We sell vacuum equipment to builders of load locks and small coating chambers, who now ask us for a cryopump with its own cold head.
They already own helium compressors and gate valves, so the pump must fit both. We expect to sell 300 a year.

1. Inlet: CF100 to ISO 3669 (152 mm outside, sixteen bolts on 130.3 mm). Nothing may stand above its face.
2. Pumping speed of at least 900 l/s for water vapour and 250 l/s for air. It must also hold hydrogen, helium and neon.
3. Ultimate pressure below 1×10⁻⁷ mbar, with the coldest surfaces at 20 K or less.
4. Helium arrives at 21 bar and returns at 7 bar; the circuit rests at 16 bar. Hoses have half-inch self-sealing couplings for a 1-20 UNEF nose. A power cut at any moment must leave the pump safe.
5. The compressor supplies two-phase 120 V, and at most 50 W for the pump.
6. Roughing port KF25. The customer's monitor reads a silicon diode.
7. Users regenerate by warming the pump to 60 °C. Released gas must find its own way out before 20 kPa above atmosphere, and the outlet must close again.
8. It stands on a bench: at most 470 mm from the bench to the inlet face, 330 × 180 mm in plan without hoses, and 18 kg.
9. The pumping surfaces come out through the inlet for cleaning. At least 8,000 running hours between overhauls, and no overhaul may cut a weld.
10. RoHS compliant.
11. A middle-priced product: cost counts, but not ahead of leak-tightness.

We have a general machine shop with sheet metal, welding and a clean assembly room. Outside firms do casting, forging, moulding, heat treatment, furnace work, plating, springs and the usual catalogue parts.

The designer's answer:

**What the inlet allows**

The inlet bore of 97 mm has an area of 73.9 cm². Water vapour at room temperature crosses an opening at 14.7 l/s per cm², so 1,086 l/s is the ceiling and 900 l/s means catching more than four molecules in five. Air crosses at 11.6 l/s per cm², or 857 l/s, so its target leaves more freedom.

Heat comes in the same way. A black surface at 300 K sends 460 W/m², or 3.4 W through the inlet. That heat must stop on a first stage at 60–90 K, because a stage near 15 K can remove only a watt or two. Hence two stages.

**Standing the cold finger up**

The finger stands upright on a drive case, with the motor lying across the foot. Laid on its side, the pump would measure 396 mm from the case's underside to the second station, over the 330 mm limit. With the motor under the crank, its 70 mm body would raise the pump from 425 to 495 mm, over the 470 mm limit.

**Shading the cold array without choking it**

A louvre over the whole 89 mm mouth of the shield would pass about a quarter of the air: 62 cm² × 11.6 × 0.25 = 180 l/s, which misses 250. So four spun rings cover only the middle, out to 57 mm. The open annulus round them is 36.7 cm² and admits up to 426 l/s. The price is that some room-temperature radiation reaches the cold cones directly. Up to 1.7 W enters by the annulus, against an estimated 1.5 W of cooling, so the cones' share must be worked out before release.

Five nested copper cones, 64.5 mm across, hang from the second station. Air freezes on them. Charcoal on epoxy under their skirts holds hydrogen, helium and neon, shaded from the inlet.

The shield is 1 mm copper. If all 3.4 W entered at its rim, it would warm by 3.4 × 0.124 / (400 × 283×10⁻⁶) = 3.7 K. It is 91 mm outside, so it clears the housing tube by 3 mm, the stubs' ends by 2 mm, and lifts out through the inlet. Indium foil fills every screwed cold joint.

**Sizing the cold head**

The displacers move 20 mm at 72 rpm in bores of 43 and 20 mm. With 14 bar between supply and return, the ideal cooling is 22.8 cm³ × 1.4 MPa × 1.2 Hz = 38 W at the first stage and 6.3 cm³ × 1.4 × 1.2 = 10.6 W at the second. After losses I estimate 8 W and 1.5 W, still to be tested.

The cylinders are 304L with 1 mm walls. The first leaks 12 W/m·K × 138 mm² × 230 K / 102 mm = 3.7 W; a 2 mm wall would leak about twice that.

The first regenerator is stainless mesh. Lead shot is the usual filling for the second, but RoHS rules it out, so 38 g of erbium-nickel shot takes its place at a higher price.

**Crank or gas drive**

A gas-driven displacer needs no crank, but nothing sets its ends, so it needs bumpers and more clearance. Each millimetre of cold clearance adds dead volume equal to 5% of the stroke. A crank, roller and slotted yoke fix the gap at 1 mm at both cold ends. Tolerances and cold shrinkage must still be summed to show that nothing strikes.

The 10 mm rod passes a seal between the cylinder and the crank chamber: 78 mm² × 1.4 MPa = 109 N, or 1.1 N·m at the 10 mm throw. A 14 mm rod would need 2.2 N·m, more than the 1.8 N·m of the 40 W motor. The yoke and rod are nitrided steel. The rod and a guide pin run in PEEK bushes, and an acetal steady stops the yoke swivelling.

**Poppets instead of a rotary disc**

An unbalanced 30 mm disc valve would be pressed on with 990 N. At a friction of 0.1 and a 10 mm radius it takes 1 N·m, which with the crank's 1.1 N·m exceeds the motor. Two poppets, lifted by rockers from bearings on eccentrics, need less.

The eccentricity is 1.5 mm and the rocker's ratio 40:28. With 0.9 mm of lash the lift is 1.5 × 40/28 − 0.9 = 1.2 mm, for about 130° of each turn. The eccentrics stand opposite each other, so the valves never overlap. Eccentric rocker pivots adjust the lash.

**Helium trapped by a power cut**

If both valves are shut when the motor stops, helium at 70 K would reach four times its pressure as it warms. A bypass valve opens it to the crank chamber at a 20 bar difference. The cylinders are therefore designed for 40 bar: 4 MPa × 21.5 / 1 = 86 MPa in the first, under the 170 MPa yield of annealed 304L.

The motor can must hold 16 bar. Its flat end, taken as a clamped plate, sees 0.75 × 1.6 × 56² / 4² = 235 MPa, under the 355 MPa yield of its steel. A 3 mm end would see 418 MPa. The sum leaves out the end's two 22 mm holes, and the higher pressure if a cold pump warms with its hoses off; both must be worked out before release.

The can and the rear cover are each bolted on with twelve M4 screws. V-band clamps would also hold, and open with one nut, but that nut is a danger: with the hoses off, the couplings keep the helium in, and undoing it would shoot the can off. At 16 bar the can pushes with 18.1 kN; at an estimated 3.5 kN each, its screws clamp it with 42 kN. When the seal starts to leak, after 0.7 mm, they still have 9 of their 10 mm of thread.

A bleed valve in the rear cover empties the case first. If the exhaust poppet is shut, it leaves up to 20 bar in the cylinders. There too the screws still hold when the seal starts to leak: it leaves its bore after about 3 mm, and the neck screws have 12 mm of thread. The supply line can keep 21 bar behind the inlet poppet; its flange's seal starts to leak after 0.5 mm, and the bolts have 11 mm of thread.

**Making 300 a year**

- Housing: 304L tube and turned flanges, TIG welded. Sockets and lips locate the pieces, and knife edges are cut last.
- Cold finger: turned copper stations, furnace brazed to the cylinders, which are honed afterwards. Each bore has a relief where the stones run out.
- Shield, cones, louvre rings and can: spun, since the volume doesn't repay press tools. This asks for one thickness and round corners.
- Drive case: milled from 6061-T6 plate. A casting would save metal but can leak helium through its pores unless it is impregnated.
- Displacers: turned from phenolic laminate, which conducts little heat.
- Bought: motor, bearings, couplings, hermetic receptacles, diode, bypass and bleed valves, porous discs, regenerator fillings, O-rings and screws.

**Order of assembly**

1. Braze the cold finger and weld the housing to it.
2. Fit bushes, rockers, yoke, motor with crank, and valves into the case. Set the lash from the rear, then fit the bypass valve.
3. Fit the rod and the packed displacers, lower the housing over them and drive four screws.
4. Close the can and cover with their screws, then add the supply line and couplings.
5. Through the inlet, fit shield, diode, array and louvre. The feedthrough goes on before the array.
6. Fit the relief valve and the port covers.

**Check against the brief**

1. Inlet: met, 152 mm outside with sixteen holes on 130.3 mm. The highest inside piece, the shield's rim, is 4 mm below the face.
2. Speed: to be tested. I estimate 1,050 l/s for water and 290 l/s for air. How much hydrogen, helium and neon the charcoal holds is also to be tested.
3. Pressure and 20 K: to be tested. Two rubber rings, at the relief valve, see the vacuum.
4. Helium: couplings met; the bypass valve's opening after a power cut is to be tested, and strength to be worked out and proof tested, above all the annealed copper stations at 40 bar.
5. Power: met, 40 W of 50 W at 120 V. Torque is tight, at an estimated 1.5 of 1.8 N·m.
6. Roughing port: met, with a 40 mm KF25 flange. The diode's curve must still be matched to the customer's monitor.
7. Regeneration: 60 °C is within the pump's 70 °C rating, but that isn't shown yet: the charcoal's resin must be chosen and tested for it. The relief valve should open at about 15 kPa; its opening, flow and reclosing are to be tested. Its dust cover must come off before use, and its seat needs wiping. A plain cover left on could hold the gas in, so this one has eight 5 mm holes. They open 96 mm² over the gap round the poppet, against 42 mm² in the valve's own six vents. The valve must also be tested with the cover on. The roughing port's plain cover fits the valve too, and must never be put there. That danger stays open until the valve's 40 mm body is made too large for it.
8. Size and mass: met, at 425 of 470 mm high, 291 × 158 of 330 × 180 mm in plan with caps on, and 15.7 of 18 kg.
9. Service: access is met, with no weld cut, but to lift the shield out the user must take off the feedthrough, unsolder the diode's two leads and unscrew the diode. The 8,000 hours are to be tested. The neck screws sit under the housing floor and need a ball-end key, and the can and cover must never be unscrewed before the bleed valve has emptied the case.
10. RoHS: no lead shot; suppliers' declarations are still to be collected.
11. Price: not costed. The plate-milled case and the erbium-nickel are the expensive choices. Leak-tightness is still open: each pump needs a helium leak test.

design.py (build123d, millimetres) builds the pieces and their assembly, and ends with product, the parts list, where each made piece names the folder of its shop programs. Its other words: bodies: what moves as one, the first standing still; joins: how the copies of a body hold; joints: a tree, each at 0 in the pose drawn; after: joints that move first; holds_by: the pair that keeps a setting, or hand, or load; loose: taken away before the rest moves; stops: copies that meet at the end of a range; loops: pins that close a linkage; followers: pushed along until they touch; springs: their two ends; order: each copy with the way it comes from, and how far; show: about six seconds of the product at work; along: threaded on before the wire is fixed; yearly: how many are made in a year; spec: the ratings, loads, sizes and flows of such a product; harnesses: wires and cables with their ends, holds and runs, cut to length; tolerances: datums, sizes and fits that matter, by piece. Part 1 of 3:

FILE: design.py
"""Two-stage cryopump, DN100, with a crank-driven Gifford-McMahon cold head."""
from math import cos, radians, sin, sqrt, tan

from build123d import *


PLAY = 0.05  # on diameter, in sockets, registers and guides
TIGHT, BEARING_TIGHT = 0.04, 0.01  # on diameter, in press fits and under a bearing's inner ring
EDGE, BREAK = 0.5, 0.2  # usual chamfer, and the least on an edge that a hand meets
RUN_OUT = 2.5  # spare thread in a blind hole
GLAND = {1.5: (1.15, 2), 2: (1.5, 2.65), 3: (2.3, 4)}  # O-ring cord: depth and width of its room
LIP_SPREAD = 0.15  # how far each lip of a spring-energised seal is pressed back
CLEAR = {3: 3.4, 4: 4.5, 5: 5.5, 6: 6.4}  # screw: clearance hole
CLIP_GROOVE, CLIP_T, CLIP_ROOM = 3.2, 0.6, 0.7  # DIN 6799

# Heights above the floor
AXIS_Z, CASE_TOP, FLOOR_Z, TOP_Z = 72, 160, 201, 425
ROUGH_Z, SENSOR_Z, RELIEF_Z = 227, 311, 362
STATION1_Z, STATION2_Z, LOUVRE_Z, SHIELD_TOP = 296, 396, 415, 421

# CF flanges, ISO 3669: outside, thickness, holes, hole size, bolt circle, recess wall, knife tip
CF100 = dict(d=152, t=20, n=16, hole=8.4, circle=130.3, wall=120.6, tip=115.3)
CF16 = dict(d=34, t=7.5, n=6, hole=4.4, circle=27, wall=21.4, tip=18.3)
KNIFE_DROP, KNIFE_FLOOR, KNIFE_ANGLE, GASKET_T = 0.65, 1.2, 20, 2
KF_D, KF_RIM, KF_ANGLE, KF_RECESS, KF_DEPTH = 40, 3, 15, 26.2, 2.5  # KF25, ISO 2861

# Vacuum housing
TUBE_D, TUBE_BORE, TUBE_SOCKET = 100, 97, 10
NECK_D, NECK_BORE, FLOOR_T, LIP = 76.1, 72.1, 11, 3
BASE_D, BASE_T, SPIGOT_D, SPIGOT_H = 114, 7, 60, 6.5
BOLT_D, BOLT_PITCH, BOLT_L, BOLT_HOLE, BOLT_TAP = 7.94, 1.411, 19, 8.7, 15  # 5/16-18 UNC
BOLTS = GridLocations(71, 60, 2, 2).locations
RIM_GROOVE, RIM_GROOVE_W, LEAK_SLOT = 6.5, 1.1, 1.5
STUB_D, STUB_BORE, STUB_R = 19, 16, 47.5  # STUB_R: from the pump's axis to a stub's inner end
ROUGH_D, ROUGH_BORE, ROUGH_L, ROUGH_R = 25.4, 22, 27, 74.5
SENSOR_R, SENSOR_ANGLE, SENSOR_PLUG = 61, -30, 10
TUBE_Z = FLOOR_Z + FLOOR_T
TUBE_L = TOP_Z - CF100["t"] + TUBE_SOCKET - TUBE_Z
NECK_L = FLOOR_Z + LIP - CASE_TOP - BASE_T
PORTS = [(ROUGH_D, -90, ROUGH_Z - TUBE_Z), (STUB_D, -90, RELIEF_Z - TUBE_Z), (STUB_D, SENSOR_ANGLE, SENSOR_Z - TUBE_Z)]

# Relief valve, from the inner face of its web; under its cover
RELIEF_R, RELIEF_THREAD, RELIEF_PITCH, RELIEF_NOSE, RELIEF_MOUNT = 97, 30, 1.5, 22, 11
RELIEF_SOCKET, RELIEF_WEB, RELIEF_END, RELIEF_SHROUD = 11, 6, 13, 33
SEAT_ROOT, SEAT_W, SEAT_LIP, SEAT_BORE, SEAT_STEP, POPPET_D, POPPET_T = 19, 1.85, 20, 20.3, 1, 28, 2
SEAT_H = SEAT_STEP + GLAND[2][0]
VENT_D, VENTS = 3, PolarLocations(6.5, 6).locations
STEM_D, SPRING_D, SPRING_L, SLEEVE_D, SLEEVE_BORE, SLEEVE_T, LIFT = 4, 8.8, 18, 5.8, 4.1, 1, 2  # all three valves
RELIEF_SPRING_D, RELIEF_WIRE, VALVE_WIRE = 7.4, 0.6, 1.4
COVER_D, COVER_L, COVER_T, COVER_VENT = 42, 6, 1.2, 5
COVER_VENTS = PolarLocations((POPPET_D + RELIEF_SHROUD) / 4, 8).locations  # over the gap round the poppet
TAG_D, TAG_T, TAG_HOLE, TAG_EYE, TAG_Y, TAG_TURN = 53, 0.8, 3.5, 23, -76, -41
RING_R, RING_WIRE, RING_SWING = 17.5, 1.2, 7  # the hoop's butted ends are drawn as one

# Cold cylinders and displacers
STROKE, END_GAP, PLATE_T = 20, 1, 8
BORE1, CYLINDER1_D, CYLINDER1_SEAT = 43, 45, 2
BORE2, CYLINDER2_D, CYLINDER2_SEAT = 20, 22, 6
HONE_RELIEF, HONE_RELIEF_L = 0.2, 10  # the stones run out here, inside the station's skirt
STATION1_D, SKIRT1_D, SKIRT1_L, STATION1_BOSS = 68, 52, 16, 4
STATION2_D, STATION2_T, SKIRT2_L, LEDGE_X, LEDGE_DROP, DIODE_X = 32, 18, 12, 5, 7, 10.5
SHIELD_SCREWS = PolarLocations(30, 4, 45).locations
ARRAY_SCREWS = PolarLocations(10, 3, 90, 270).locations
ARRAY_TAP, DIODE_TAP = 11, 7.5
DISPLACER1_D, DISPLACER1_L, THREAD1, PITCH1, BED1_D, BED1_L = 42.6, 96, 36, 1.5, 34.5, 61
DISPLACER2_D, DISPLACER2_L, THREAD2, PITCH2, BED2_D, BED2_L = 19.7, 62, 16, 1, 15, 41
PLUG1_T, SEAL1_ROOT, SEAL1_W, SCREW1_L = 12, 37, 2.7, 10
SEAL1_LEAD, SEAL1_ANGLE, SEAL1_ROUND = 1.7, 20, 0.3  # lead-ins for the expander O-ring, ISO 3601-2
SEAL1_BORE, SEAL1_L = SEAL1_ROOT + 2 * GLAND[2][0], SEAL1_W + 2 * SEAL1_LEAD - 0.2
SEAL1_STEP = SEAL1_BORE - 0.3  # on plug and displacer, under the lead-ins
PLUG2_D, PLUG2_NECK, PLUG2_T, SEAL2_ROOT, SEAL2_W, SCREW2_L, PLUG2_NOSE = 12, 22, 3, 17, 3, 7, 3
FELT_T, FELT_ROOM = 2, 1.5  # a pad at each end of the second bed, free and squeezed
LINK_D, LINK_L, CROSS_PIN, PIN_L = 9, 12, 4, 40
DISC_T, PLENUM, GAS_HOLE, PORT1_D, PORT2_D = 2, 4, 4, 3, 2
PLUG_HOLES = PolarLocations(11, 4, 45).locations
CYLINDER1_L = STATION1_Z - PLATE_T - CASE_TOP + CYLINDER1_SEAT
CYLINDER2_L = STATION2_Z - STATION2_T - STATION1_Z + CYLINDER2_SEAT

# Shield, louvre and cold array (spun pieces as inside profile, thickness and corner radius)
FOIL, FIN_T, SHIELD_T, SHIELD_R, SHIELD_HOLE, WIRE_HOLE = 0.2, 0.5, 1, 44.5, 33, 10
SHIELD_Z = STATION1_Z + FOIL + SHIELD_T
SHIELD = [(SHIELD_HOLE / 2, 0), (SHIELD_R, 0), (SHIELD_R, SHIELD_TOP - SHIELD_Z)], SHIELD_T, 5
HUB_R, HUB_L, CONE_HOLE, CONE_PITCH, CONE_R, CONE_DROP, CHARCOAL_T = 21, 17, 37, 12, 32, 6, 2
HUB_FOOT = (HUB_R + HUB_L * (FIN_T + PLAY / 2) / CONE_PITCH, HUB_L)
CONE_SIDE = [(HUB_R, 0), HUB_FOOT, (CONE_R, HUB_L + CONE_DROP)]
CONE = [(CONE_HOLE / 2, 0), *CONE_SIDE], FIN_T, 1.5
TOP_CONE = [(2, 0), *CONE_SIDE], FIN_T, 1.5
LOUVRE_R, LOUVRE_PITCH, LOUVRE_LIP, LOUVRE_H, LOUVRE_T = 28, 6, 2.5, 9.5, 0.6  # four rings shade the array's top; most gas passes round them
LOUVRES = [([(r - LOUVRE_LIP, 0), (r, 0), (r + LOUVRE_PITCH, LOUVRE_H)], LOUVRE_T, 1) for r in range(4, LOUVRE_R, LOUVRE_PITCH)]
SPIDER_EYE, SPOKE_W, SPIDER_T, LOUVRE_SCREW_R = 7, 4, 1.5, 40.5
LOUVRE_SCREWS = PolarLocations(LOUVRE_SCREW_R, 4).locations
BRACKET_W, BRACKET_L = 8, 7
BRACKET_HEEL = sqrt(SHIELD_R**2 - (BRACKET_W / 2) ** 2) - LOUVRE_SCREW_R

# Drive case, about the motor's axis: y up, z toward the motor
CASE_R, CASE_SLOPE, CASE_EDGE, JOINT = 70, 12, 1.5, 48
FOOT_SLOPE = 22  # the underside
CASE_H = CASE_TOP - AXIS_Z
RIM_D, RIM_T, RIM_TAP, RIM_L = 138, 10, 12.5, 22  # can and cover are bolted to the case's ends
RIM_SCREWS = PolarLocations(64.5, 12, 15).locations
WELD_STEP_D, WELD_STEP = 115, 2  # centres the can in its rim and backs the weld
CAN_D, CAN_T, CAN_END, CAN_CORNER, CAN_HOLE = 120, 4, 160, 16, 22
CAN_BORE = CAN_D - 2 * CAN_T
CAN_DEPTH = CAN_END - CAN_T - JOINT - RIM_L + WELD_STEP
CAN = [(0, 0), (CAN_BORE / 2, 0), (CAN_BORE / 2, CAN_DEPTH)], CAN_T, CAN_CORNER
POWER_UP, POWER_BOSS, POWER_BOSS_H, POWER_DISH, POWER_THREAD, POWER_HOLE = 15, 33, 3, 1, 12, 12.2
POWER_FLAT = 5.2  # from the receptacle's axis to the flat that keeps it from turning
RETURN_UP, RETURN_BOSS, RETURN_BOSS_H = -20, 27, 6
TAIL_D, TAIL_PITCH, TAIL_L = 16, 1.5, 10  # the couplings' tails, M16 x 1.5
MOTOR_FACE, WEB, WEB_HOLE, CHAMBER_D, RECESS = 53, 22, 42, 92, 8
PILOT_D, PILOT_H, MOTOR_D, MOTOR_L, MOTOR_FLANGE, MOTOR_TAP = 73, 2, 86, 70, 6, 12  # NEMA 34
PILOT_SEAT = PILOT_D + 0.2  # the main bearing centres the motor before its screws are tightened
MOTOR_SCREWS = GridLocations(69.6, 69.6, 2, 2).locations
EARTH, WASHER_T, LUG_T = (-30, -15), 0.5, 0.8  # the earth terminal on the motor's back
RETURN_HOLE, RETURN_HOLES = 10, PolarLocations(45, 2).locations
LID_SPIGOT = 5
BLEED_UP, BLEED_D, BLEED_L = 36, 10, 10  # the bleed valve's tail, M10 x 1

# Supply line: x along the case's side toward the viewer, y up its slope, z out of it
PORT_UP, PORT_D, PORT_RING, PAD_T, PAD_R, PAD_TAP = 57, 5, 8, 4.8, 7, 13
PAD_BOLTS = [(-19, 7), (17, -16)]
PIPE_D, PIPE_BORE, PIPE_BACK, PIPE_L, PIPE_FLAT, PIPE_FLAT_L, PIPE_END, PIPE_END_L = 17, 8, 11, 72, 5.5, 24, 24, 19

# Crank, yoke and valves
SHAFT_D, SHAFT_END, KEY, KEY_Z, KEY_L, KEYWAY = 12, 16, 4, 31, 20, 7.8
CRANK_FACE, CRANK_END, CRANK_BORE, CRANK_COLLAR, CRANK_SHOULDER, SET_SCREW_Z = 7, 42, 10, 29, 26.8, 37
CRANK_HUB, MAIN_W, MAIN_Z = 25, 9, 24  # bearing 6905, free to slide in the web
CAM_SEAT, CAM_D, CAM_W = 30, 37, 4  # bearing 6706: one on each eccentric is a valve's cam
CAM_OFF, CAM_LAG = 1.5, 55
LEAD = 90 - CAM_LAG
CRANK_PIN, PIN_SEAT, PIN_HOLE, ROLLER_D, ROLLER_W = 5, 9, 10, 16, 5  # bearing 625
PIN_TIGHT = 0.025  # the crank pin's seat, ground to h5 for an H7 hole
YOKE_L, YOKE_END, YOKE_NECK, YOKE_TOP, YOKE_FOOT, YOKE_T, YOKE_SLOT = 58, 24, 14, 25, 20, 10, 38
ROD_D, ROD_EDGE, ROD_PILOT, ROD_PILOT_L, STUD_D, STUD_L, STUD_TAP, STUD_HOLE = 10, 0.8, 7, 3, 6, 11, 12.5, 14
GUIDE_D, GUIDE_SEAT, GUIDE_HOLE, GUIDE_L, BUSH_VENT = 6, 8, 9, 31, 2
BUSH_D, BUSH_FLANGE, BUSH_FLANGE_T, BUSH_L, GUIDE_FLOOR = 16, 19, 1.5, 34, 64
ROD_SEAL_Z, ROD_SEAL_D, ROD_GROOVE = 6, 11, 13.5  # an O-ring presses a PTFE cap onto the rod
BUSH_TIGHT, ROD_BORE, GUIDE_BORE = 0.09, 10.1, 6.3  # pressing a bush in closes its bore by 0.1
LOCK_UP, LOCK_ROOT, LOCK_W, LOCK_TAP, LOCK_ACCESS = 51, 14, 5, 19, 5  # a set screw locks each bush by a groove
LOCKS = [(0, LOCK_UP), (0, -LOCK_UP)]
STEADY_D, STEADY_BORE, STEADY_FLOOR, STEADY_GAP, STEADY_TAP = 52, 40, 8.5, 0.3, 9
STEADY_L = JOINT - LID_SPIGOT - YOKE_T / 2 - STEADY_GAP
ROCKER_L, ROCKER_H, ROCKER_T, ROCKER_EYE, ROCKER_HUB, ROCKER_BORE, LINER_L = 42, 8, 4, 17, 15, 12, 8
PIVOT_X, PIVOT_D, PIVOT_L, PIVOT_FLATS, PIVOT_HEAD, PIVOT_BORE, HUB_PLAY = 28, 10, 10, 13, 2, 5.1, 0.2
LASH, PIVOT_OFF = 0.9, 1.5  # a quarter turn of an eccentric pivot either way changes the lash by 0.65
PIVOT_UP = (CAM_D + ROCKER_H) / 2
PIVOTS = [(side * (PIVOT_X - PIVOT_OFF), PIVOT_UP) for side in (1, -1)]  # their screws
PIVOT_TAP, PIVOT_ACCESS, PIVOT_WASHER = 11, 8, 1
INLET, EXHAUST, BYPASS = (-12, -13), (12, -19), (0, 19)  # seen from above
VALVE_BORES = [INLET, EXHAUST, BYPASS]
CAMS = [Rot(0, 0, a - CAM_LAG) * Pos(CAM_OFF, 0, -y - CAM_W / 2) for a, (_, y) in [(0, INLET), (180, EXHAUST)]]
CAM_SEATS = [(CRANK_FACE, CAMS[0].position.Z + CAM_W), (CAMS[1].position.Z, WEB)]
VALVE_THREAD, VALVE_TAP, VALVE_NECK, VALVE_D, VALVE_FOOT, THROAT, SEAT_FACE = 14, 7.8, 12.7, 11, 9.5, 6, 0.8
VALVE_SEAT, VALVE_HEAD, VALVE_WAIST, VALVE_STEP, VALVE_L = 5.5, 9.5, 15, 21.5, 29  # down from a valve's top
VALVE_RINGS = [(VALVE_D, 12.5), (VALVE_FOOT, 24)]
VALVE_MOUTH, VALVE_PORT, SLOT_W, SLOT_H = 10, 18, 1.5, 2
STEM_SEAL_D, STEM_SEAL_W, GLAND_WASHER = 7, 2.4, 0.8  # the valve's spring holds the washer against the body
VALVE_CLIP = VALVE_L + GLAND_WASHER + SPRING_L + SLEEVE_T
LEAD_IN, LEAD_INS = 0.4, [*[(VALVE_D, xy, VALVE_HEAD) for xy in VALVE_BORES], (VALVE_FOOT, INLET, VALVE_STEP)]  # for the O-rings
VALVE_TOP = CASE_H - RECESS
STEM_L = VALVE_TOP - CAM_D / 2 - ROCKER_H - LASH
THROW = STROKE / 2
PIN_UP = THROW * cos(radians(LEAD))
YOKE_Z = AXIS_Z + PIN_UP
LINK_Z = STATION1_Z - PLATE_T - END_GAP - THROW + PIN_UP  # the first displacer's cold end
DISPLACER1_Z, DISPLACER2_Z = LINK_Z - DISPLACER1_L, LINK_Z + PLUG2_NECK + PLUG2_T + SEAL2_W
PLUG1_Z = DISPLACER1_Z - SEAL1_W - PLUG1_T
ROD_EYE = PLUG1_Z + PLUG1_T / 2 - YOKE_Z - YOKE_TOP
ROD_L = ROD_EYE + 5


# ---------------------------------------------------------------- features
def boss(d, z0, z1, at=((0, 0),), plane=Plane.XY, mode=Mode.ADD):
    with BuildSketch(plane.offset(z0)) as sketch:
        with Locations(*at):
            Circle(d / 2)
    extrude(sketch.sketch, z1 - z0, mode=mode)


def hole(d, z0, z1, at=((0, 0),), plane=Plane.XY):
    boss(d, z0, z1, at, plane, Mode.SUBTRACT)


def cross_hole(d, z, angle=0):
    hole(d, -CAN_D, CAN_D, plane=radial(angle, z))


def hexagon(flats, z0, z1, mode=Mode.ADD):
    with BuildSketch(Plane.XY.offset(z0)) as sketch:
        RegularPolygon(flats / 2, 6, major_radius=False)
    extrude(sketch.sketch, z1 - z0, mode=mode)
    if mode == Mode.ADD:
        for z, way in (z0, 1), (z1, -1):
            turn((flats / 2 + 0.1, z), (0.6 * flats, z), (0.6 * flats, z + way * 0.06 * flats), mode=Mode.SUBTRACT)


def turn(*points, mode=Mode.ADD):
    with BuildSketch(Plane.XZ) as sketch:
        Polygon(*points, align=None)
    revolve(sketch.sketch, Axis.Z, mode=mode)


def groove(root, z0, z1):
    turn((root / 2, z0), (root, z0), (root, z1), (root / 2, z1), mode=Mode.SUBTRACT)


def ring_root(bore, cord):
    return bore - 2 * GLAND[cord][0]


def ring_groove(bore, cord, z):
    groove(ring_root(bore, cord), z - GLAND[cord][1] / 2, z + GLAND[cord][1] / 2)


def ring_recess(bore, cord, z, way, plane=Plane.XY):
    hole(bore + 2 * GLAND[cord][1], z, z + way * GLAND[cord][0], plane=plane)


def rims(part, *circles):
    """The round edges with these diameters and heights."""
    return [e for e in part.edges().filter_by(GeomType.CIRCLE)
            if any(abs(2 * e.radius - d) + abs(e.arc_center.Z - z) < 0.001 for d, z in circles)]


def radial(angle, z):
    """A plane through the pump's axis that looks outward at this angle and height."""
    return Plane(Pos(0, 0, z) * Rot(0, 0, angle + 90) * Rot(90, 0, 0))


def knife_flank(cf):
    wall, tip = cf["wall"] / 2, cf["tip"] / 2
    return (wall, -KNIFE_DROP - (wall - tip) * tan(radians(KNIFE_ANGLE))), (tip, -KNIFE_DROP)


def conflat(cf):
    """A CF flange with its sealing face at z = 0."""
    boss(cf["d"], -cf["t"], 0)
    turn((0, 0), (cf["wall"] / 2, 0), *knife_flank(cf), (cf["tip"] / 2, -KNIFE_FLOOR), (0, -KNIFE_FLOOR), mode=Mode.SUBTRACT)


def tube(d, bore, length):
    with BuildPart() as part:
        boss(d, 0, length)
        hole(bore, 0, length)
    return part.part


def spun(profile, thickness, corner):
    with BuildPart() as part:
        with BuildSketch(Plane.XZ):
            with BuildLine():
                FilletPolyline(*profile, radius=corner)
                offset(amount=thickness, side=Side.RIGHT)
            make_face()
        revolve(axis=Axis.Z)
    return part.part


# ---------------------------------------------------------------- vacuum housing
INLET_HOLES = PolarLocations(CF100["circle"] / 2, CF100["n"], 180 / CF100["n"]).locations
SENSOR_SCREWS = PolarLocations(CF16["circle"] / 2, CF16["n"]).locations


def make_inlet_flange():
    """Only the knife edge stays sharp, to bite into the copper gasket."""
    with BuildPart() as part:
        conflat(CF100)
        fillet(rims(part, (CF100["wall"], knife_flank(CF100)[0][1])), EDGE)
        hole(TUBE_BORE, -CF100["t"], 0)
        hole(TUBE_D + 2 * PLAY, -CF100["t"], TUBE_SOCKET - CF100["t"])
        chamfer(rims(part, (CF100["d"], 0), (CF100["d"], -CF100["t"]), (TUBE_BORE, -KNIFE_FLOOR)), EDGE)
        groove(CF100["d"] - 2, -RIM_GROOVE - RIM_GROOVE_W, -RIM_GROOVE)
        hole(CF100["hole"], -CF100["t"], 0, INLET_HOLES)
        chamfer(rims(part, (CF100["d"], -RIM_GROOVE), (CF100["d"], -RIM_GROOVE - RIM_GROOVE_W), (CF100["wall"], 0),
                     (TUBE_D + 2 * PLAY, -CF100["t"]), (CF100["hole"], 0), (CF100["hole"], -CF100["t"])), BREAK)
        for flare, depth, taper in (0, KNIFE_FLOOR, 0), (BREAK, BREAK, 45):  # leak-test slots, and their broken edges
            with BuildSketch():
                with PolarLocations((CF100["d"] + CF100["wall"]) / 4, 2, 90):
                    SlotCenterToCenter((CF100["d"] - CF100["wall"]) / 2, LEAK_SLOT + 2 * flare)
            extrude(amount=-depth, taper=taper, mode=Mode.SUBTRACT)
    return part.part


def make_housing_tube():
    with BuildPart() as part:
        add(tube(TUBE_D, TUBE_BORE, TUBE_L))
        for d, angle, z in PORTS:
            hole(d + 2 * PLAY, 0, TUBE_D, plane=radial(angle, z))
    return part.part


def make_floor():
    with BuildPart() as part:
        boss(TUBE_D, 0, FLOOR_T)
        boss(TUBE_BORE - 0.3, FLOOR_T, FLOOR_T + LIP / 2)
        hole(NECK_BORE, 0, FLOOR_T + LIP)
        hole(NECK_D + 2 * PLAY, 0, LIP)
        chamfer(rims(part, (TUBE_D, 0)), EDGE)
    return part.part


def make_neck():
    return tube(NECK_D, NECK_BORE, NECK_L)


def make_neck_flange():
    with BuildPart() as part:
        boss(BASE_D, 0, BASE_T)
        boss(NECK_BORE - 0.3, BASE_T, BASE_T + LIP)
        boss(SPIGOT_D - PLAY, -SPIGOT_H, 0)
        hole(BORE1, -SPIGOT_H, 0)
        hole(CYLINDER1_D + PLAY, -CYLINDER1_SEAT, BASE_T + LIP)
        ring_groove(SPIGOT_D, 2, -SPIGOT_H / 2)
        chamfer(rims(part, (BASE_D, 0), (BASE_D, BASE_T), (SPIGOT_D - PLAY, -SPIGOT_H), (CYLINDER1_D + PLAY, BASE_T + LIP)), EDGE)
        chamfer(rims(part, (BORE1, -SPIGOT_H)), 1.5)
        hole(BOLT_HOLE, 0, BASE_T, BOLTS)
    return part.part


def make_roughing_stub():
    with BuildPart() as part:
        back = KF_RIM + (KF_D - ROUGH_D) / 2 * tan(radians(KF_ANGLE))
        turn((0, 0), (KF_D / 2, 0), (KF_D / 2, -KF_RIM), (ROUGH_D / 2, -back), (ROUGH_D / 2, -ROUGH_L), (0, -ROUGH_L))
        hole(ROUGH_BORE, -ROUGH_L, 0)
        hole(KF_RECESS, -KF_DEPTH, 0)
    return part.part


def make_sensor_stub():
    with BuildPart() as part:
        conflat(CF16)
        boss(STUB_D, STUB_R - SENSOR_R, -CF16["t"])
        hole(STUB_BORE, STUB_R - SENSOR_R, 0)
        chamfer(rims(part, (CF16["d"], 0), (CF16["d"], -CF16["t"])), 0.3)
        hole(4, -CF16["t"], 0, SENSOR_SCREWS)
    return part.part


def make_feedthrough_flange():
    with BuildPart() as part:
        conflat(CF16)
        hole(SENSOR_PLUG, -CF16["t"], 0)
        chamfer(rims(part, (CF16["d"], 0), (CF16["d"], -CF16["t"])), 0.3)
        hole(CF16["hole"], -CF16["t"], 0, SENSOR_SCREWS)
    return part.part


# ---------------------------------------------------------------- relief valve, covers and tag
def make_relief_stub():
    with BuildPart() as part:
        boss(STUB_D, STUB_R - RELIEF_R, -RELIEF_MOUNT)
        boss(RELIEF_THREAD, -RELIEF_MOUNT, -GLAND[2][0])
        boss(RELIEF_NOSE, -GLAND[2][0], 0)
        hole(STUB_BORE, STUB_R - RELIEF_R, 0)
        chamfer(rims(part, (RELIEF_THREAD, -RELIEF_MOUNT), (RELIEF_THREAD, -GLAND[2][0])), 1)
    return part.part


def make_relief_body():
    with BuildPart() as part:
        boss(KF_D, -RELIEF_SOCKET, RELIEF_END)
        hole(RELIEF_THREAD, -RELIEF_SOCKET, 0)
        hole(RELIEF_THREAD + 0.5, -2 * RELIEF_PITCH, 0)
        hole(RELIEF_SHROUD, RELIEF_WEB + SEAT_STEP, RELIEF_END)
        hole(SEAT_BORE, RELIEF_WEB, RELIEF_END)
        hole(STEM_D, 0, RELIEF_WEB)
        hole(VENT_D, 0, RELIEF_WEB, VENTS)
        chamfer(rims(part, (KF_D, -RELIEF_SOCKET), (KF_D, RELIEF_END)), EDGE)
    return part.part


def make_relief_poppet():
    """Its O-ring is stretched into a groove, behind a lip that dips below the seat."""
    clip = -RELIEF_WEB - SPRING_L - SLEEVE_T
    with BuildPart() as part:
        boss(POPPET_D, SEAT_H, SEAT_H + POPPET_T)
        boss(SEAT_LIP, 0, SEAT_H)
        groove(SEAT_ROOT, SEAT_H - SEAT_W, SEAT_H)
        chamfer(rims(part, (SEAT_LIP, 0)), 0.2)
        boss(STEM_D - PLAY, clip - 3, 0)
        groove(CLIP_GROOVE, clip - CLIP_ROOM, clip)
        chamfer(rims(part, (STEM_D - PLAY, clip - 3)), EDGE)
    return part.part


def make_spring_sleeve():
    """Seats a valve's spring and ends its lift."""
    with BuildPart() as part:
        boss(SPRING_D, -SLEEVE_T, 0)
        boss(SLEEVE_D, 0, SPRING_L - LIFT)
        hole(SLEEVE_BORE, -SLEEVE_T, SPRING_L)
    return part.part


def make_relief_spring():
    return tube(RELIEF_SPRING_D, RELIEF_SPRING_D - 2 * RELIEF_WIRE, SPRING_L)


def make_port_cover():
    with BuildPart() as part:
        with BuildSketch(Plane.XY.offset(-COVER_L)):
            Circle(COVER_D / 2)
        extrude(amount=COVER_L + COVER_T, taper=1)
        fillet(part.edges().sort_by(Axis.Z)[-1], 1.8)
        offset(amount=-COVER_T, openings=part.faces().sort_by(Axis.Z)[0])
    return part.part


def make_relief_cover():
    """A port cover with holes, so that gas gets out even if it is left on."""
    with BuildPart() as part:
        add(make_port_cover())
        hole(COVER_VENT, 0, COVER_T, COVER_VENTS)
    return part.part


def make_tag():
    with BuildPart() as part:
        boss(TAG_D, 0, TAG_T, [(0, -TAG_EYE)])
        hole(TAG_HOLE, 0, TAG_T)
    return part.part


def make_tag_ring():
    with BuildPart() as part:
        with BuildSketch(Plane.XZ):
            with Locations((RING_R, 0)):
                Circle(RING_WIRE / 2)
        revolve(axis=Axis.Z)
    return part.part


# ---------------------------------------------------------------- cold finger and displacers
def cold_cylinder(d, bore, length):
    with BuildPart() as part:
        add(tube(d, bore, length))
        hole(bore + HONE_RELIEF, length - HONE_RELIEF_L, length)
    return part.part


def make_first_cylinder():
    return cold_cylinder(CYLINDER1_D, BORE1, CYLINDER1_L)


def make_second_cylinder():
    return cold_cylinder(CYLINDER2_D, BORE2, CYLINDER2_L)


def make_first_station():
    with BuildPart() as part:
        boss(STATION1_D, -PLATE_T, 0)
        boss(SKIRT1_D, -PLATE_T - SKIRT1_L, -PLATE_T)
        boss(STATION2_D, 0, STATION1_BOSS)
        hole(CYLINDER1_D + PLAY, -PLATE_T - SKIRT1_L, -PLATE_T)
        hole(BORE2, -PLATE_T, 0)
        hole(CYLINDER2_D + PLAY, -CYLINDER2_SEAT, STATION1_BOSS)
        chamfer(rims(part, (BORE2, -PLATE_T), (CYLINDER1_D + PLAY, -PLATE_T - SKIRT1_L), (CYLINDER2_D + PLAY, STATION1_BOSS)), 1)
        hole(4, -PLATE_T, 0, SHIELD_SCREWS)
    return part.part


def make_second_station():
    with BuildPart() as part:
        boss(STATION2_D, -STATION2_T - SKIRT2_L, 0)
        hole(CYLINDER2_D + PLAY, -STATION2_T - SKIRT2_L, -STATION2_T)
        chamfer(rims(part, (CYLINDER2_D + PLAY, -STATION2_T - SKIRT2_L)), 1)
        with Locations((LEDGE_X, 0, 0)):  # the diode's ledge
            Box(STATION2_D, STATION2_D, LEDGE_DROP, align=(Align.MIN, Align.CENTER, Align.MAX), mode=Mode.SUBTRACT)
        hole(4, -ARRAY_TAP, 0, ARRAY_SCREWS)
        hole(3, -LEDGE_DROP - DIODE_TAP, 0, [(DIODE_X, 0)])
    return part.part


def displacer(d, length, thread, screw, bed_d, bed_l, port, nose=0):
    """A cup for a regenerator. Gas leaves by four ports and passes the heat station in a narrow gap."""
    bed_end = screw + nose + bed_l + 2 * DISC_T
    boss(d, 0, bed_end - 1)
    boss(d - 0.6, bed_end - 1, length)
    hole(thread, 0, screw + RUN_OUT)
    hole(bed_d, 0, bed_end)
    hole(bed_d - 3, bed_end, bed_end + PLENUM)
    for angle in 0, 90:
        cross_hole(port, bed_end + PLENUM / 2, angle)


def make_first_displacer():
    with BuildPart() as part:
        displacer(DISPLACER1_D, DISPLACER1_L, THREAD1, SCREW1_L, BED1_D, BED1_L, PORT1_D)
        groove(SEAL1_STEP, 0, SEAL1_LEAD)
        hole(LINK_D, DISPLACER1_L - LINK_L, DISPLACER1_L)
        cross_hole(CROSS_PIN, DISPLACER1_L - LINK_L / 2)
    return part.part


def make_second_displacer():
    with BuildPart() as part:
        displacer(DISPLACER2_D, DISPLACER2_L, THREAD2, SCREW2_L, BED2_D, BED2_L, PORT2_D, PLUG2_NOSE)
    return part.part


def make_first_plug():
    shoulder = PLUG1_T + SEAL1_W
    with BuildPart() as part:
        boss(DISPLACER1_D - 0.3, 0, PLUG1_T)
        groove(SEAL1_STEP, PLUG1_T - SEAL1_LEAD, PLUG1_T)
        boss(SEAL1_ROOT, PLUG1_T, shoulder)
        boss(THREAD1, shoulder, shoulder + SCREW1_L)
        groove(THREAD1 - 2, shoulder, shoulder + 2 * PITCH1)
        hole(ROD_D, 0, PLUG1_T)
        chamfer(rims(part, (THREAD1, shoulder + SCREW1_L), (ROD_D, 0)), 1)
        hole(BED1_D - 4, shoulder + SCREW1_L - PLENUM, shoulder + SCREW1_L)  # spreads the gas over the porous disc
        hole(GAS_HOLE, 0, shoulder + SCREW1_L, PLUG_HOLES)
        cross_hole(CROSS_PIN, PLUG1_T / 2)
    return part.part


def make_second_plug():
    """Its nose holds the porous disc in the plain bore, beyond the thread."""
    shoulder = PLUG2_NECK + PLUG2_T + SEAL2_W
    tip = shoulder + SCREW2_L + PLUG2_NOSE
    with BuildPart() as part:
        boss(LINK_D - 0.2, 1 - LINK_L, 0)
        boss(PLUG2_D, 0, PLUG2_NECK)
        boss(DISPLACER2_D - 0.3, PLUG2_NECK, PLUG2_NECK + PLUG2_T)
        boss(THREAD2, PLUG2_NECK + PLUG2_T, shoulder + SCREW2_L)
        boss(SEAL2_ROOT, PLUG2_NECK + PLUG2_T, shoulder)
        groove(THREAD2 - 1.5, shoulder, shoulder + 2 * PITCH2)
        chamfer(rims(part, (THREAD2, shoulder + SCREW2_L), (LINK_D - 0.2, 1 - LINK_L)), 0.7)
        boss(THREAD2 - 1.4, shoulder + SCREW2_L, tip)
        hole(2 * GAS_HOLE, PLUG2_NECK - 2 * GAS_HOLE, tip)
        hole(BED2_D - 3, tip - PLENUM / 2, tip)
        cross_hole(GAS_HOLE, PLUG2_NECK - GAS_HOLE)
        cross_hole(CROSS_PIN + 0.1, -LINK_L / 2)
    return part.part


def make_first_seal():
    """Either end leads over the expander O-ring, which then presses on the land between them."""
    land = SEAL1_BORE / 2
    mouth = land + SEAL1_LEAD * tan(radians(SEAL1_ANGLE))
    with BuildPart() as part:
        with BuildSketch(Plane.XZ) as sketch:
            Polygon((BORE1 / 2, 0), (BORE1 / 2, SEAL1_L), (mouth, SEAL1_L), (land, SEAL1_L - SEAL1_LEAD), (land, SEAL1_LEAD), (mouth, 0), align=None)
            fillet(sketch.vertices().sort_by(Axis.X)[:4], SEAL1_ROUND)
        revolve(axis=Axis.Z)
    return part.part


def make_felt_pad():
    """Seals the bore against the regenerator's shot and keeps it packed."""
    return pin(BED2_D + 0.4, FELT_T, 0)


# ---------------------------------------------------------------- shield, louvre and array
def make_shield():
    with BuildPart() as part:
        add(spun(*SHIELD))
        hole(CLEAR[4], -SHIELD_T, 0, SHIELD_SCREWS)
        hole(WIRE_HOLE, 0, TUBE_D, plane=radial(SENSOR_ANGLE, SENSOR_Z - SHIELD_Z))
    return part.part


def make_bracket():
    with BuildPart() as part:
        with Locations((BRACKET_HEEL, 0)):
            Box(BRACKET_L, BRACKET_W, BRACKET_W, align=(Align.MAX, Align.CENTER, Align.MAX))
        hole(3, -BRACKET_W, 0)
    return part.part


def make_spider():
    with BuildPart() as part:
        with BuildSketch():
            with Locations(*LOUVRE_SCREWS):
                Circle(SPIDER_EYE / 2)
            Rectangle(2 * LOUVRE_SCREW_R, SPOKE_W)
            Rectangle(SPOKE_W, 2 * LOUVRE_SCREW_R)
        extrude(amount=SPIDER_T)
        hole(CLEAR[3], 0, SPIDER_T, LOUVRE_SCREWS)
    return part.part


def make_louvre_cap():
    return spun(*LOUVRES[0])


def make_inner_louvre():
    return spun(*LOUVRES[1])


def make_middle_louvre():
    return spun(*LOUVRES[2])


def make_outer_louvre():
    return spun(*LOUVRES[3])


def make_cone():
    return spun(*CONE)


def make_top_cone():
    with BuildPart() as part:
        add(spun(*TOP_CONE))
        hole(CLEAR[4], -FIN_T, 0, ARRAY_SCREWS)
    return part.part


# ---------------------------------------------------------------- drive case, cover and can
DECK = Plane((0, 0, 0), x_dir=(1, 0, 0), z_dir=(0, 1, 0))  # the case seen from above
SIDE = Plane(Rot(0, 0, -CASE_SLOPE) * Pos(-CASE_R, PORT_UP, -INLET[1]) * Rot(0, -90, 0))  # its supply port
GALLERY_L = (INLET[0] - SIDE.origin.X) / cos(radians(CASE_SLOPE))


def case_outline(top=CASE_H):
    with BuildSketch() as sketch:
        Circle(CASE_R)
        for height, slope, turned in (top, radians(CASE_SLOPE), 0), (AXIS_Z, radians(FOOT_SLOPE), 180):
            x, y, end = CASE_R * cos(slope), CASE_R * sin(slope), CASE_R / cos(slope) - height * tan(slope)
            Polygon((-x, y), (x, y), (end, height), (-end, height), align=None, rotation=turned)
    return sketch.sketch


def make_drive_case():
    with BuildPart() as part:
        extrude(case_outline(), JOINT, both=True)
        ends = part.edges().filter_by(lambda e: abs(e.center().Z) > 1 and e.center().Y < CASE_H - 1)
        chamfer(ends, CASE_EDGE)
        foot, deck = part.faces().filter_by(Plane.XZ).sort_by(Axis.Y)
        chamfer(deck.edges() + foot.edges().filter_by(Axis.Z), EDGE)
        hole(4, JOINT - RIM_TAP, JOINT, RIM_SCREWS)
        hole(4, -JOINT, RIM_TAP - JOINT, RIM_SCREWS)
        boss(CAN_BORE - 2 * PLAY, JOINT, MOTOR_FACE)
        # crank chamber and motor seat
        hole(CHAMBER_D, -JOINT, WEB)
        ring_recess(CHAMBER_D, 3, -JOINT, 1)
        hole(WEB_HOLE, WEB, MOTOR_FACE)
        hole(PILOT_SEAT, MOTOR_FACE - PILOT_H - 1, MOTOR_FACE)
        chamfer(rims(part, (CAN_BORE - 2 * PLAY, MOTOR_FACE), (PILOT_SEAT, MOTOR_FACE), (WEB_HOLE, MOTOR_FACE - PILOT_H - 1)), EDGE)
        hole(5, MOTOR_FACE - MOTOR_TAP, MOTOR_FACE, MOTOR_SCREWS)
        hole(RETURN_HOLE, WEB - 1, MOTOR_FACE, RETURN_HOLES)
        hole(5, WEB, MOTOR_FACE, PIVOTS)
        hole(PIVOT_ACCESS, WEB + PIVOT_TAP, MOTOR_FACE, PIVOTS)
        hole(4, 0, MOTOR_FACE, LOCKS)
        hole(LOCK_ACCESS, LOCK_TAP, MOTOR_FACE, LOCKS)
        # register, guide bores and valve bores; the exhaust and bypass bores open into the chamber
        hole(SPIGOT_D, VALVE_TOP, CASE_H, plane=DECK)
        chamfer(max(rims(part, (SPIGOT_D, 0)), key=lambda e: e.arc_center.Y), 1)
        hole(BOLT_D, CASE_H - BOLT_TAP, CASE_H, BOLTS, DECK)
        hole(BUSH_D, -GUIDE_FLOOR, CASE_H, plane=DECK)
        hole(VALVE_THREAD, VALVE_TOP - VALVE_TAP, CASE_H, VALVE_BORES, DECK)
        hole(VALVE_THREAD - 1, VALVE_TOP - VALVE_HEAD, CASE_H, VALVE_BORES, DECK)
        hole(VALVE_D, VALVE_TOP - VALVE_STEP, CASE_H, [INLET], DECK)
        hole(VALVE_FOOT, VALVE_TOP - STEM_L, CASE_H, [INLET], DECK)
        hole(VALVE_D, VALVE_TOP - STEM_L, CASE_H, [EXHAUST, BYPASS], DECK)
        for d, (x, y), depth in LEAD_INS:
            chamfer([e for e in rims(part, (d, -y)) if abs(e.arc_center.Y + depth - VALVE_TOP) < 0.01], LEAD_IN)
        # supply gallery to the inlet valve
        hole(PORT_D, -GALLERY_L, 0, plane=SIDE)
        ring_recess(PORT_RING, 2, 0, -1, SIDE)
        hole(5, -PAD_TAP, 0, PAD_BOLTS, SIDE)
    return part.part


def make_rear_cover():
    with BuildPart() as part:
        boss(RIM_D, 0, RIM_T)
        boss(CHAMBER_D - 2 * PLAY, -LID_SPIGOT, 0)
        chamfer(rims(part, (CHAMBER_D - 2 * PLAY, -LID_SPIGOT), (RIM_D, 0), (RIM_D, RIM_T)), EDGE)
        hole(5, -LID_SPIGOT, STEADY_TAP - LID_SPIGOT)
        hole(CLEAR[4], 0, RIM_T, RIM_SCREWS)
        hole(BLEED_D, -LID_SPIGOT, RIM_T, [(0, BLEED_UP)])
        hole(BLEED_D + 2 * GLAND[1.5][1], RIM_T - GLAND[1.5][0], RIM_T, [(0, BLEED_UP)])
    return part.part


def make_can_rim():
    with BuildPart() as part:
        boss(RIM_D, 0, RIM_T)
        boss(CAN_D, RIM_T, RIM_L)
        chamfer(rims(part, (RIM_D, 0), (RIM_D, RIM_T)), EDGE)
        hole(CLEAR[4], 0, RIM_T, RIM_SCREWS)
        hole(CAN_BORE, 0, RIM_L)
        hole(WELD_STEP_D + 2 * PLAY, RIM_L - WELD_STEP, RIM_L)
        ring_recess(CAN_BORE, 3, 0, 1)
    return part.part


def make_motor_can():
    with BuildPart() as part:
        add(spun(*CAN))
        groove(WELD_STEP_D, CAN_DEPTH - WELD_STEP, CAN_DEPTH)
        hole(CAN_HOLE, -CAN_T, 0, [(0, POWER_UP), (0, RETURN_UP)])
    return part.part


def flatted(d, flat):
    """A circle with a flat on its left, so far from the middle."""
    with BuildSketch() as sketch:
        Circle(d / 2)
        split(bisect_by=Plane.YZ.offset(-flat))
    return sketch.sketch


def make_power_boss():
    with BuildPart() as part:
        boss(POWER_BOSS, 0, POWER_BOSS_H)
        boss(CAN_HOLE - 2 * PLAY, -CAN_T, 0)
        r, floor = POWER_BOSS / 2 - 1, POWER_BOSS_H - POWER_DISH
        turn((0, floor), (r - POWER_DISH, floor), (r, POWER_BOSS_H), (0, POWER_BOSS_H), mode=Mode.SUBTRACT)
        extrude(flatted(POWER_HOLE, POWER_FLAT + 2 * PLAY), CAN_T, both=True, mode=Mode.SUBTRACT)
        ring_recess(POWER_THREAD, 2, -CAN_T, 1)
    return part.part


def make_return_boss():
    with BuildPart() as part:
        boss(RETURN_BOSS, 0, RETURN_BOSS_H)
        boss(CAN_HOLE - 2 * PLAY, -CAN_T, 0)
        hole(TAIL_D, -CAN_T, RETURN_BOSS_H)
        ring_recess(TAIL_D, 1.5, RETURN_BOSS_H, -1)
        chamfer(rims(part, (RETURN_BOSS, RETURN_BOSS_H)), EDGE)
    return part.part


def make_supply_flange():
    with BuildPart() as part:
        with BuildSketch():
            (x0, y0), (x1, y1) = PAD_BOLTS
            Polygon((x0, y0), (-PAD_R, -PAD_R), (x1, y1), (PAD_R, PAD_R), align=None)
            offset(amount=PAD_R)
        extrude(amount=PAD_T)
        hole(CLEAR[5], 0, PAD_T, PAD_BOLTS)
        hole(PORT_D, 0, PAD_T)
    return part.part


def make_supply_tube():
    with BuildPart() as part:
        boss(PIPE_D, -PIPE_BACK, PIPE_L)
        boss(PIPE_END, PIPE_L - PIPE_END_L, PIPE_L)
        fillet(rims(part, (PIPE_D, -PIPE_BACK)), 5)
        chamfer(rims(part, (PIPE_END, PIPE_L - PIPE_END_L)), 2)
        hole(PIPE_BORE, -PORT_D, PIPE_L)
        hole(TAIL_D, PIPE_L - TAIL_L - RUN_OUT, PIPE_L)
        hole(TAIL_D - TAIL_PITCH, PIPE_L - TAIL_L - 2 * RUN_OUT, PIPE_L)
        ring_recess(TAIL_D, 1.5, PIPE_L, -1)
        with Locations((PIPE_FLAT, 0, PIPE_FLAT_L)):  # the flat that lies on the flange
            Box(PIPE_D, PIPE_D, PIPE_L, align=(Align.MIN, Align.CENTER, Align.MAX), mode=Mode.SUBTRACT)
        hole(PORT_D, 0, PIPE_D, plane=Plane.YZ)
    return part.part


# ---------------------------------------------------------------- crank, yoke and valves
def make_crank():
    """Two eccentrics and a hub; the step in its bore seats on the end of the motor's shaft."""
    with BuildPart() as part:
        boss(CRANK_COLLAR, CAM_SEATS[0][1], CAM_SEATS[1][0])
        for cam, (z0, z1) in zip(CAMS, CAM_SEATS):
            boss(CAM_SEAT + BEARING_TIGHT, z0, z1, [(cam.position.X, cam.position.Y)])
        boss(CRANK_SHOULDER, WEB, MAIN_Z)
        boss(CRANK_HUB + BEARING_TIGHT, MAIN_Z, CRANK_END)
        hole(CRANK_BORE, 0, CRANK_END)
        hole(SHAFT_D, SHAFT_END, CRANK_END)
        chamfer(rims(part, (SHAFT_D, CRANK_END), (CRANK_HUB + BEARING_TIGHT, CRANK_END)), EDGE)
        Box(KEYWAY, KEY, CRANK_END, align=(Align.MAX, Align.CENTER, Align.MIN), mode=Mode.SUBTRACT)
        hole(4, 0, CRANK_HUB, plane=radial(180, SET_SCREW_Z))
        hole(CRANK_PIN, CRANK_FACE, CRANK_FACE + PIN_HOLE, [(THROW, 0)])
        hole(CRANK_PIN - 0.2, CRANK_FACE, CRANK_FACE + PIN_HOLE + 0.6, [(THROW, 0)])
    return part.part


def make_crank_pin():
    end = -ROLLER_W / 2 - 2.5
    with BuildPart() as part:
        boss(CRANK_PIN + PIN_TIGHT, CRANK_FACE, CRANK_FACE + PIN_SEAT)
        boss(CRANK_PIN + 2.5, ROLLER_W / 2, CRANK_FACE)
        boss(CRANK_PIN, end, ROLLER_W / 2)
        groove(CLIP_GROOVE, -ROLLER_W / 2 - CLIP_ROOM, -ROLLER_W / 2)
        chamfer(rims(part, (CRANK_PIN, end), (CRANK_PIN + PIN_TIGHT, CRANK_FACE + PIN_SEAT)), EDGE)
    return part.part

def yoke_outline():
    with BuildSketch() as sketch:
        right = [(YOKE_NECK / 2, -YOKE_FOOT), (YOKE_L / 2, -YOKE_END / 2), (YOKE_L / 2, YOKE_END / 2), (YOKE_NECK / 2, YOKE_TOP)]
        Polygon(*right, *[(-x, y) for x, y in reversed(right)], align=None)
        fillet(sketch.vertices(), 6)
    return sketch.sketch


def make_yoke():
    """The holes for rod and guide pin are blind, so that both tracks are whole."""
    with BuildPart() as part:
        with BuildSketch():
            add(yoke_outline())
            SlotOverall(YOKE_SLOT, ROLLER_D + PLAY, mode=Mode.SUBTRACT)
        extrude(amount=YOKE_T / 2, both=True)
        for d, depth in (ROD_PILOT, ROD_PILOT_L + 1), (STUD_D, STUD_TAP), (STUD_D - 1, STUD_HOLE):
            hole(d, YOKE_TOP - depth, YOKE_TOP, plane=DECK)
        hole(GUIDE_D - TIGHT / 2, -YOKE_FOOT, GUIDE_HOLE - YOKE_FOOT, plane=DECK)
    return part.part


def make_yoke_steady():
    """Stands behind the yoke and keeps it from swivelling about the rod."""
    with BuildPart() as part:
        add(tube(STEADY_D, CLEAR[5], STEADY_L))
        hole(STEADY_BORE, STEADY_FLOOR, STEADY_L)
        chamfer(rims(part, (STEADY_D, STEADY_L), (STEADY_BORE, STEADY_L)), EDGE)
    return part.part


def make_drive_rod():
    with BuildPart() as part:
        boss(ROD_D - PLAY, 0, ROD_L)
        boss(STUD_D, -STUD_L, 0)
        boss(ROD_PILOT - 0.02, -ROD_PILOT_L, 0)
        groove(STUD_D - 1.4, -ROD_PILOT_L - 2, -ROD_PILOT_L)
        chamfer(rims(part, (ROD_D - PLAY, ROD_L), (STUD_D, -STUD_L)), ROD_EDGE)
        cross_hole(CROSS_PIN + 0.1, ROD_EYE)
    return part.part


def make_upper_bush():
    with BuildPart() as part:
        boss(BUSH_D + BUSH_TIGHT, -BUSH_L, 0)
        groove(LOCK_ROOT, LOCK_UP - VALVE_TOP - LOCK_W / 2, LOCK_UP - VALVE_TOP + LOCK_W / 2)
        boss(BUSH_FLANGE, 0, BUSH_FLANGE_T)
        hole(ROD_BORE, -BUSH_L, BUSH_FLANGE_T)
        hole(ROD_GROOVE, -ROD_SEAL_Z - GLAND[1.5][1] / 2, -ROD_SEAL_Z + GLAND[1.5][1] / 2)
        chamfer(rims(part, (BUSH_D + BUSH_TIGHT, -BUSH_L), (ROD_BORE, BUSH_FLANGE_T)), EDGE)
    return part.part


def make_lower_bush():
    with BuildPart() as part:
        add(tube(BUSH_D + BUSH_TIGHT, GUIDE_BORE, GUIDE_L))
        groove(LOCK_ROOT, GUIDE_FLOOR - LOCK_UP - LOCK_W / 2, GUIDE_FLOOR - LOCK_UP + LOCK_W / 2)
        chamfer(rims(part, (BUSH_D + BUSH_TIGHT, 0), (GUIDE_BORE, GUIDE_L)), EDGE)
        Box(GUIDE_D / 2 + BUSH_VENT, BUSH_VENT, GUIDE_L, align=(Align.MIN, Align.CENTER, Align.MIN), mode=Mode.SUBTRACT)  # vents the room under the pin
    return part.part


def rocker_outline(height=ROCKER_H):
    with BuildSketch() as sketch:
        with Locations((-ROCKER_L / 2, 0)):
            SlotCenterToCenter(ROCKER_L, height)
        Circle(ROCKER_EYE / 2)
        fillet(sketch.vertices().filter_by_position(Axis.X, -ROCKER_EYE / 2, 0), 7)
    return sketch.sketch


def make_rocker():
    with BuildPart() as part:
        extrude(rocker_outline(), ROCKER_T)
        boss(ROCKER_HUB, ROCKER_T, PIVOT_L - HUB_PLAY)
        fillet(rims(part, (ROCKER_HUB, ROCKER_T)), EDGE)
        hole(ROCKER_BORE, 0, PIVOT_L)
    return part.part


def make_rocker_pivot():
    """Turned about its screw to set the lash, and then clamped by it."""
    with BuildPart() as part:
        with BuildSketch():
            RegularPolygon(PIVOT_FLATS / 2, 6, major_radius=False)
        extrude(amount=-PIVOT_HEAD)
        boss(PIVOT_D - PLAY, 0, PIVOT_L)
        chamfer(rims(part, (PIVOT_D - PLAY, PIVOT_L)), 0.2)
        hole(PIVOT_BORE, -PIVOT_HEAD, PIVOT_L, [(-PIVOT_OFF, 0)])
    return part.part


def cartridge_head():
    boss(VALVE_THREAD, -6, 0)
    boss(VALVE_NECK, -VALVE_HEAD, -6)
    boss(VALVE_D - 2 * PLAY, -VALVE_WAIST, -VALVE_HEAD)
    ring_groove(VALVE_D, 1.5, -VALVE_RINGS[0][1])


def make_valve_body():
    with BuildPart() as part:
        cartridge_head()
        boss(VALVE_FOOT - 2 * PLAY, -VALVE_L, -VALVE_WAIST)
        groove(THROAT + 2.5, -VALVE_STEP, -VALVE_WAIST)
        ring_groove(VALVE_FOOT, 1.5, -VALVE_RINGS[1][1])
        hole(VALVE_MOUTH, EDGE - VALVE_SEAT, 0)
        hole(THROAT, EDGE - VALVE_STEP, 0)
        hole(STEM_D, -VALVE_L, 0)
        hole(STEM_SEAL_D, -VALVE_L, STEM_SEAL_W - VALVE_L)
        chamfer(rims(part, (THROAT, EDGE - VALVE_SEAT), (VALVE_THREAD, -6)), EDGE)
        chamfer(rims(part, (STEM_SEAL_D, -VALVE_L), (VALVE_FOOT - 2 * PLAY, -VALVE_L)), 0.3)
        cross_hole(GAS_HOLE, -VALVE_PORT)
        Box(VALVE_THREAD + 1, SLOT_W, 2 * SLOT_H, mode=Mode.SUBTRACT)  # driver slot
    return part.part


POPPET_CONE = [(THROAT / 2, -VALVE_SEAT), (THROAT / 2 + SEAT_FACE, SEAT_FACE - VALVE_SEAT)]


def make_valve_poppet():
    with BuildPart() as part:
        turn((0, -VALVE_SEAT), *POPPET_CONE, (THROAT / 2 + SEAT_FACE, 2.5 - VALVE_SEAT), (0, 2.5 - VALVE_SEAT))
        boss(STEM_D - PLAY, -STEM_L, -VALVE_SEAT)
        groove(CLIP_GROOVE, -VALVE_CLIP - CLIP_ROOM, -VALVE_CLIP)
        chamfer(rims(part, (STEM_D - PLAY, -STEM_L)), EDGE)
    return part.part


def make_valve_spring():
    return tube(SPRING_D, SPRING_D - 2 * VALVE_WIRE, SPRING_L)


# ---------------------------------------------------------------- bought parts
def socket_head(d, z):
    head, height, key = {3: (5.5, 3, 2.5), 4: (7, 4, 3), 5: (8.5, 5, 4), BOLT_D: (11.9, 7.9, 6.35)}[d]
    turn((0, z), (head / 2, z), (head / 2, z + 0.9 * height), (0.45 * head, z + height), (0, z + height))
    hexagon(key, z + 0.45 * height, z + height, Mode.SUBTRACT)


def cap_screw(d, length, vented=False):
    with BuildPart() as part:
        socket_head(d, 0)
        boss(d, -length, 0)
        if vented:
            hole(d / 4, -length, d)
    return part.part


def button_screw():
    with BuildPart() as part:
        boss(9.5, 0, 2.75)
        fillet(rims(part, (9.5, 2.75)), 2.3)
        hexagon(3, 0.75, 2.75, Mode.SUBTRACT)
        boss(5, -25, 0)
    return part.part


def bleed_valve():
    """Empties the case before the can or the cover is unscrewed."""
    with BuildPart() as part:
        hexagon(17, 0, 8)
        boss(10, 8, 12)
        hexagon(6, 12, 16)
        boss(BLEED_D, -BLEED_L, 0)
        hole(GAS_HOLE, -BLEED_L, 3)
        cross_hole(2, 10)  # the outlet
    return part.part


def bypass_valve():
    """Lets helium that is shut in the cylinders, and swells as they warm, out into the crank chamber."""
    with BuildPart() as part:
        cartridge_head()
        boss(VALVE_FOOT, -VALVE_L, -VALVE_WAIST)
        hexagon(6, -5, 0, Mode.SUBTRACT)
        hole(GAS_HOLE, -VALVE_L, -VALVE_STEP)
    return part.part


def hex_bolt():
    with BuildPart() as part:
        hexagon(8, 0, 3.5)
        boss(5, -16, 0)
    return part.part


def set_screw(length):
    with BuildPart() as part:
        boss(4, -length, 0)
        hexagon(2, -2, 0, Mode.SUBTRACT)
    return part.part


def nut(d, flats, height, insert=0):
    with BuildPart() as part:
        hexagon(flats, 0, height)
        boss(0.9 * flats, 0, height + insert)
        hole(d, 0, height + insert)
    return part.part


def pin(d, length, end=0.1):
    with BuildPart() as part:
        boss(d, 0, length)
        if end:
            chamfer(part.edges().filter_by(GeomType.CIRCLE), end * d)
    return part.part


def e_clip():
    with BuildPart() as part:
        add(tube(7, CLIP_GROOVE, CLIP_T))
        Box(4, 2.2, CLIP_T, align=(Align.MIN, Align.CENTER, Align.MIN), mode=Mode.SUBTRACT)
    return part.part
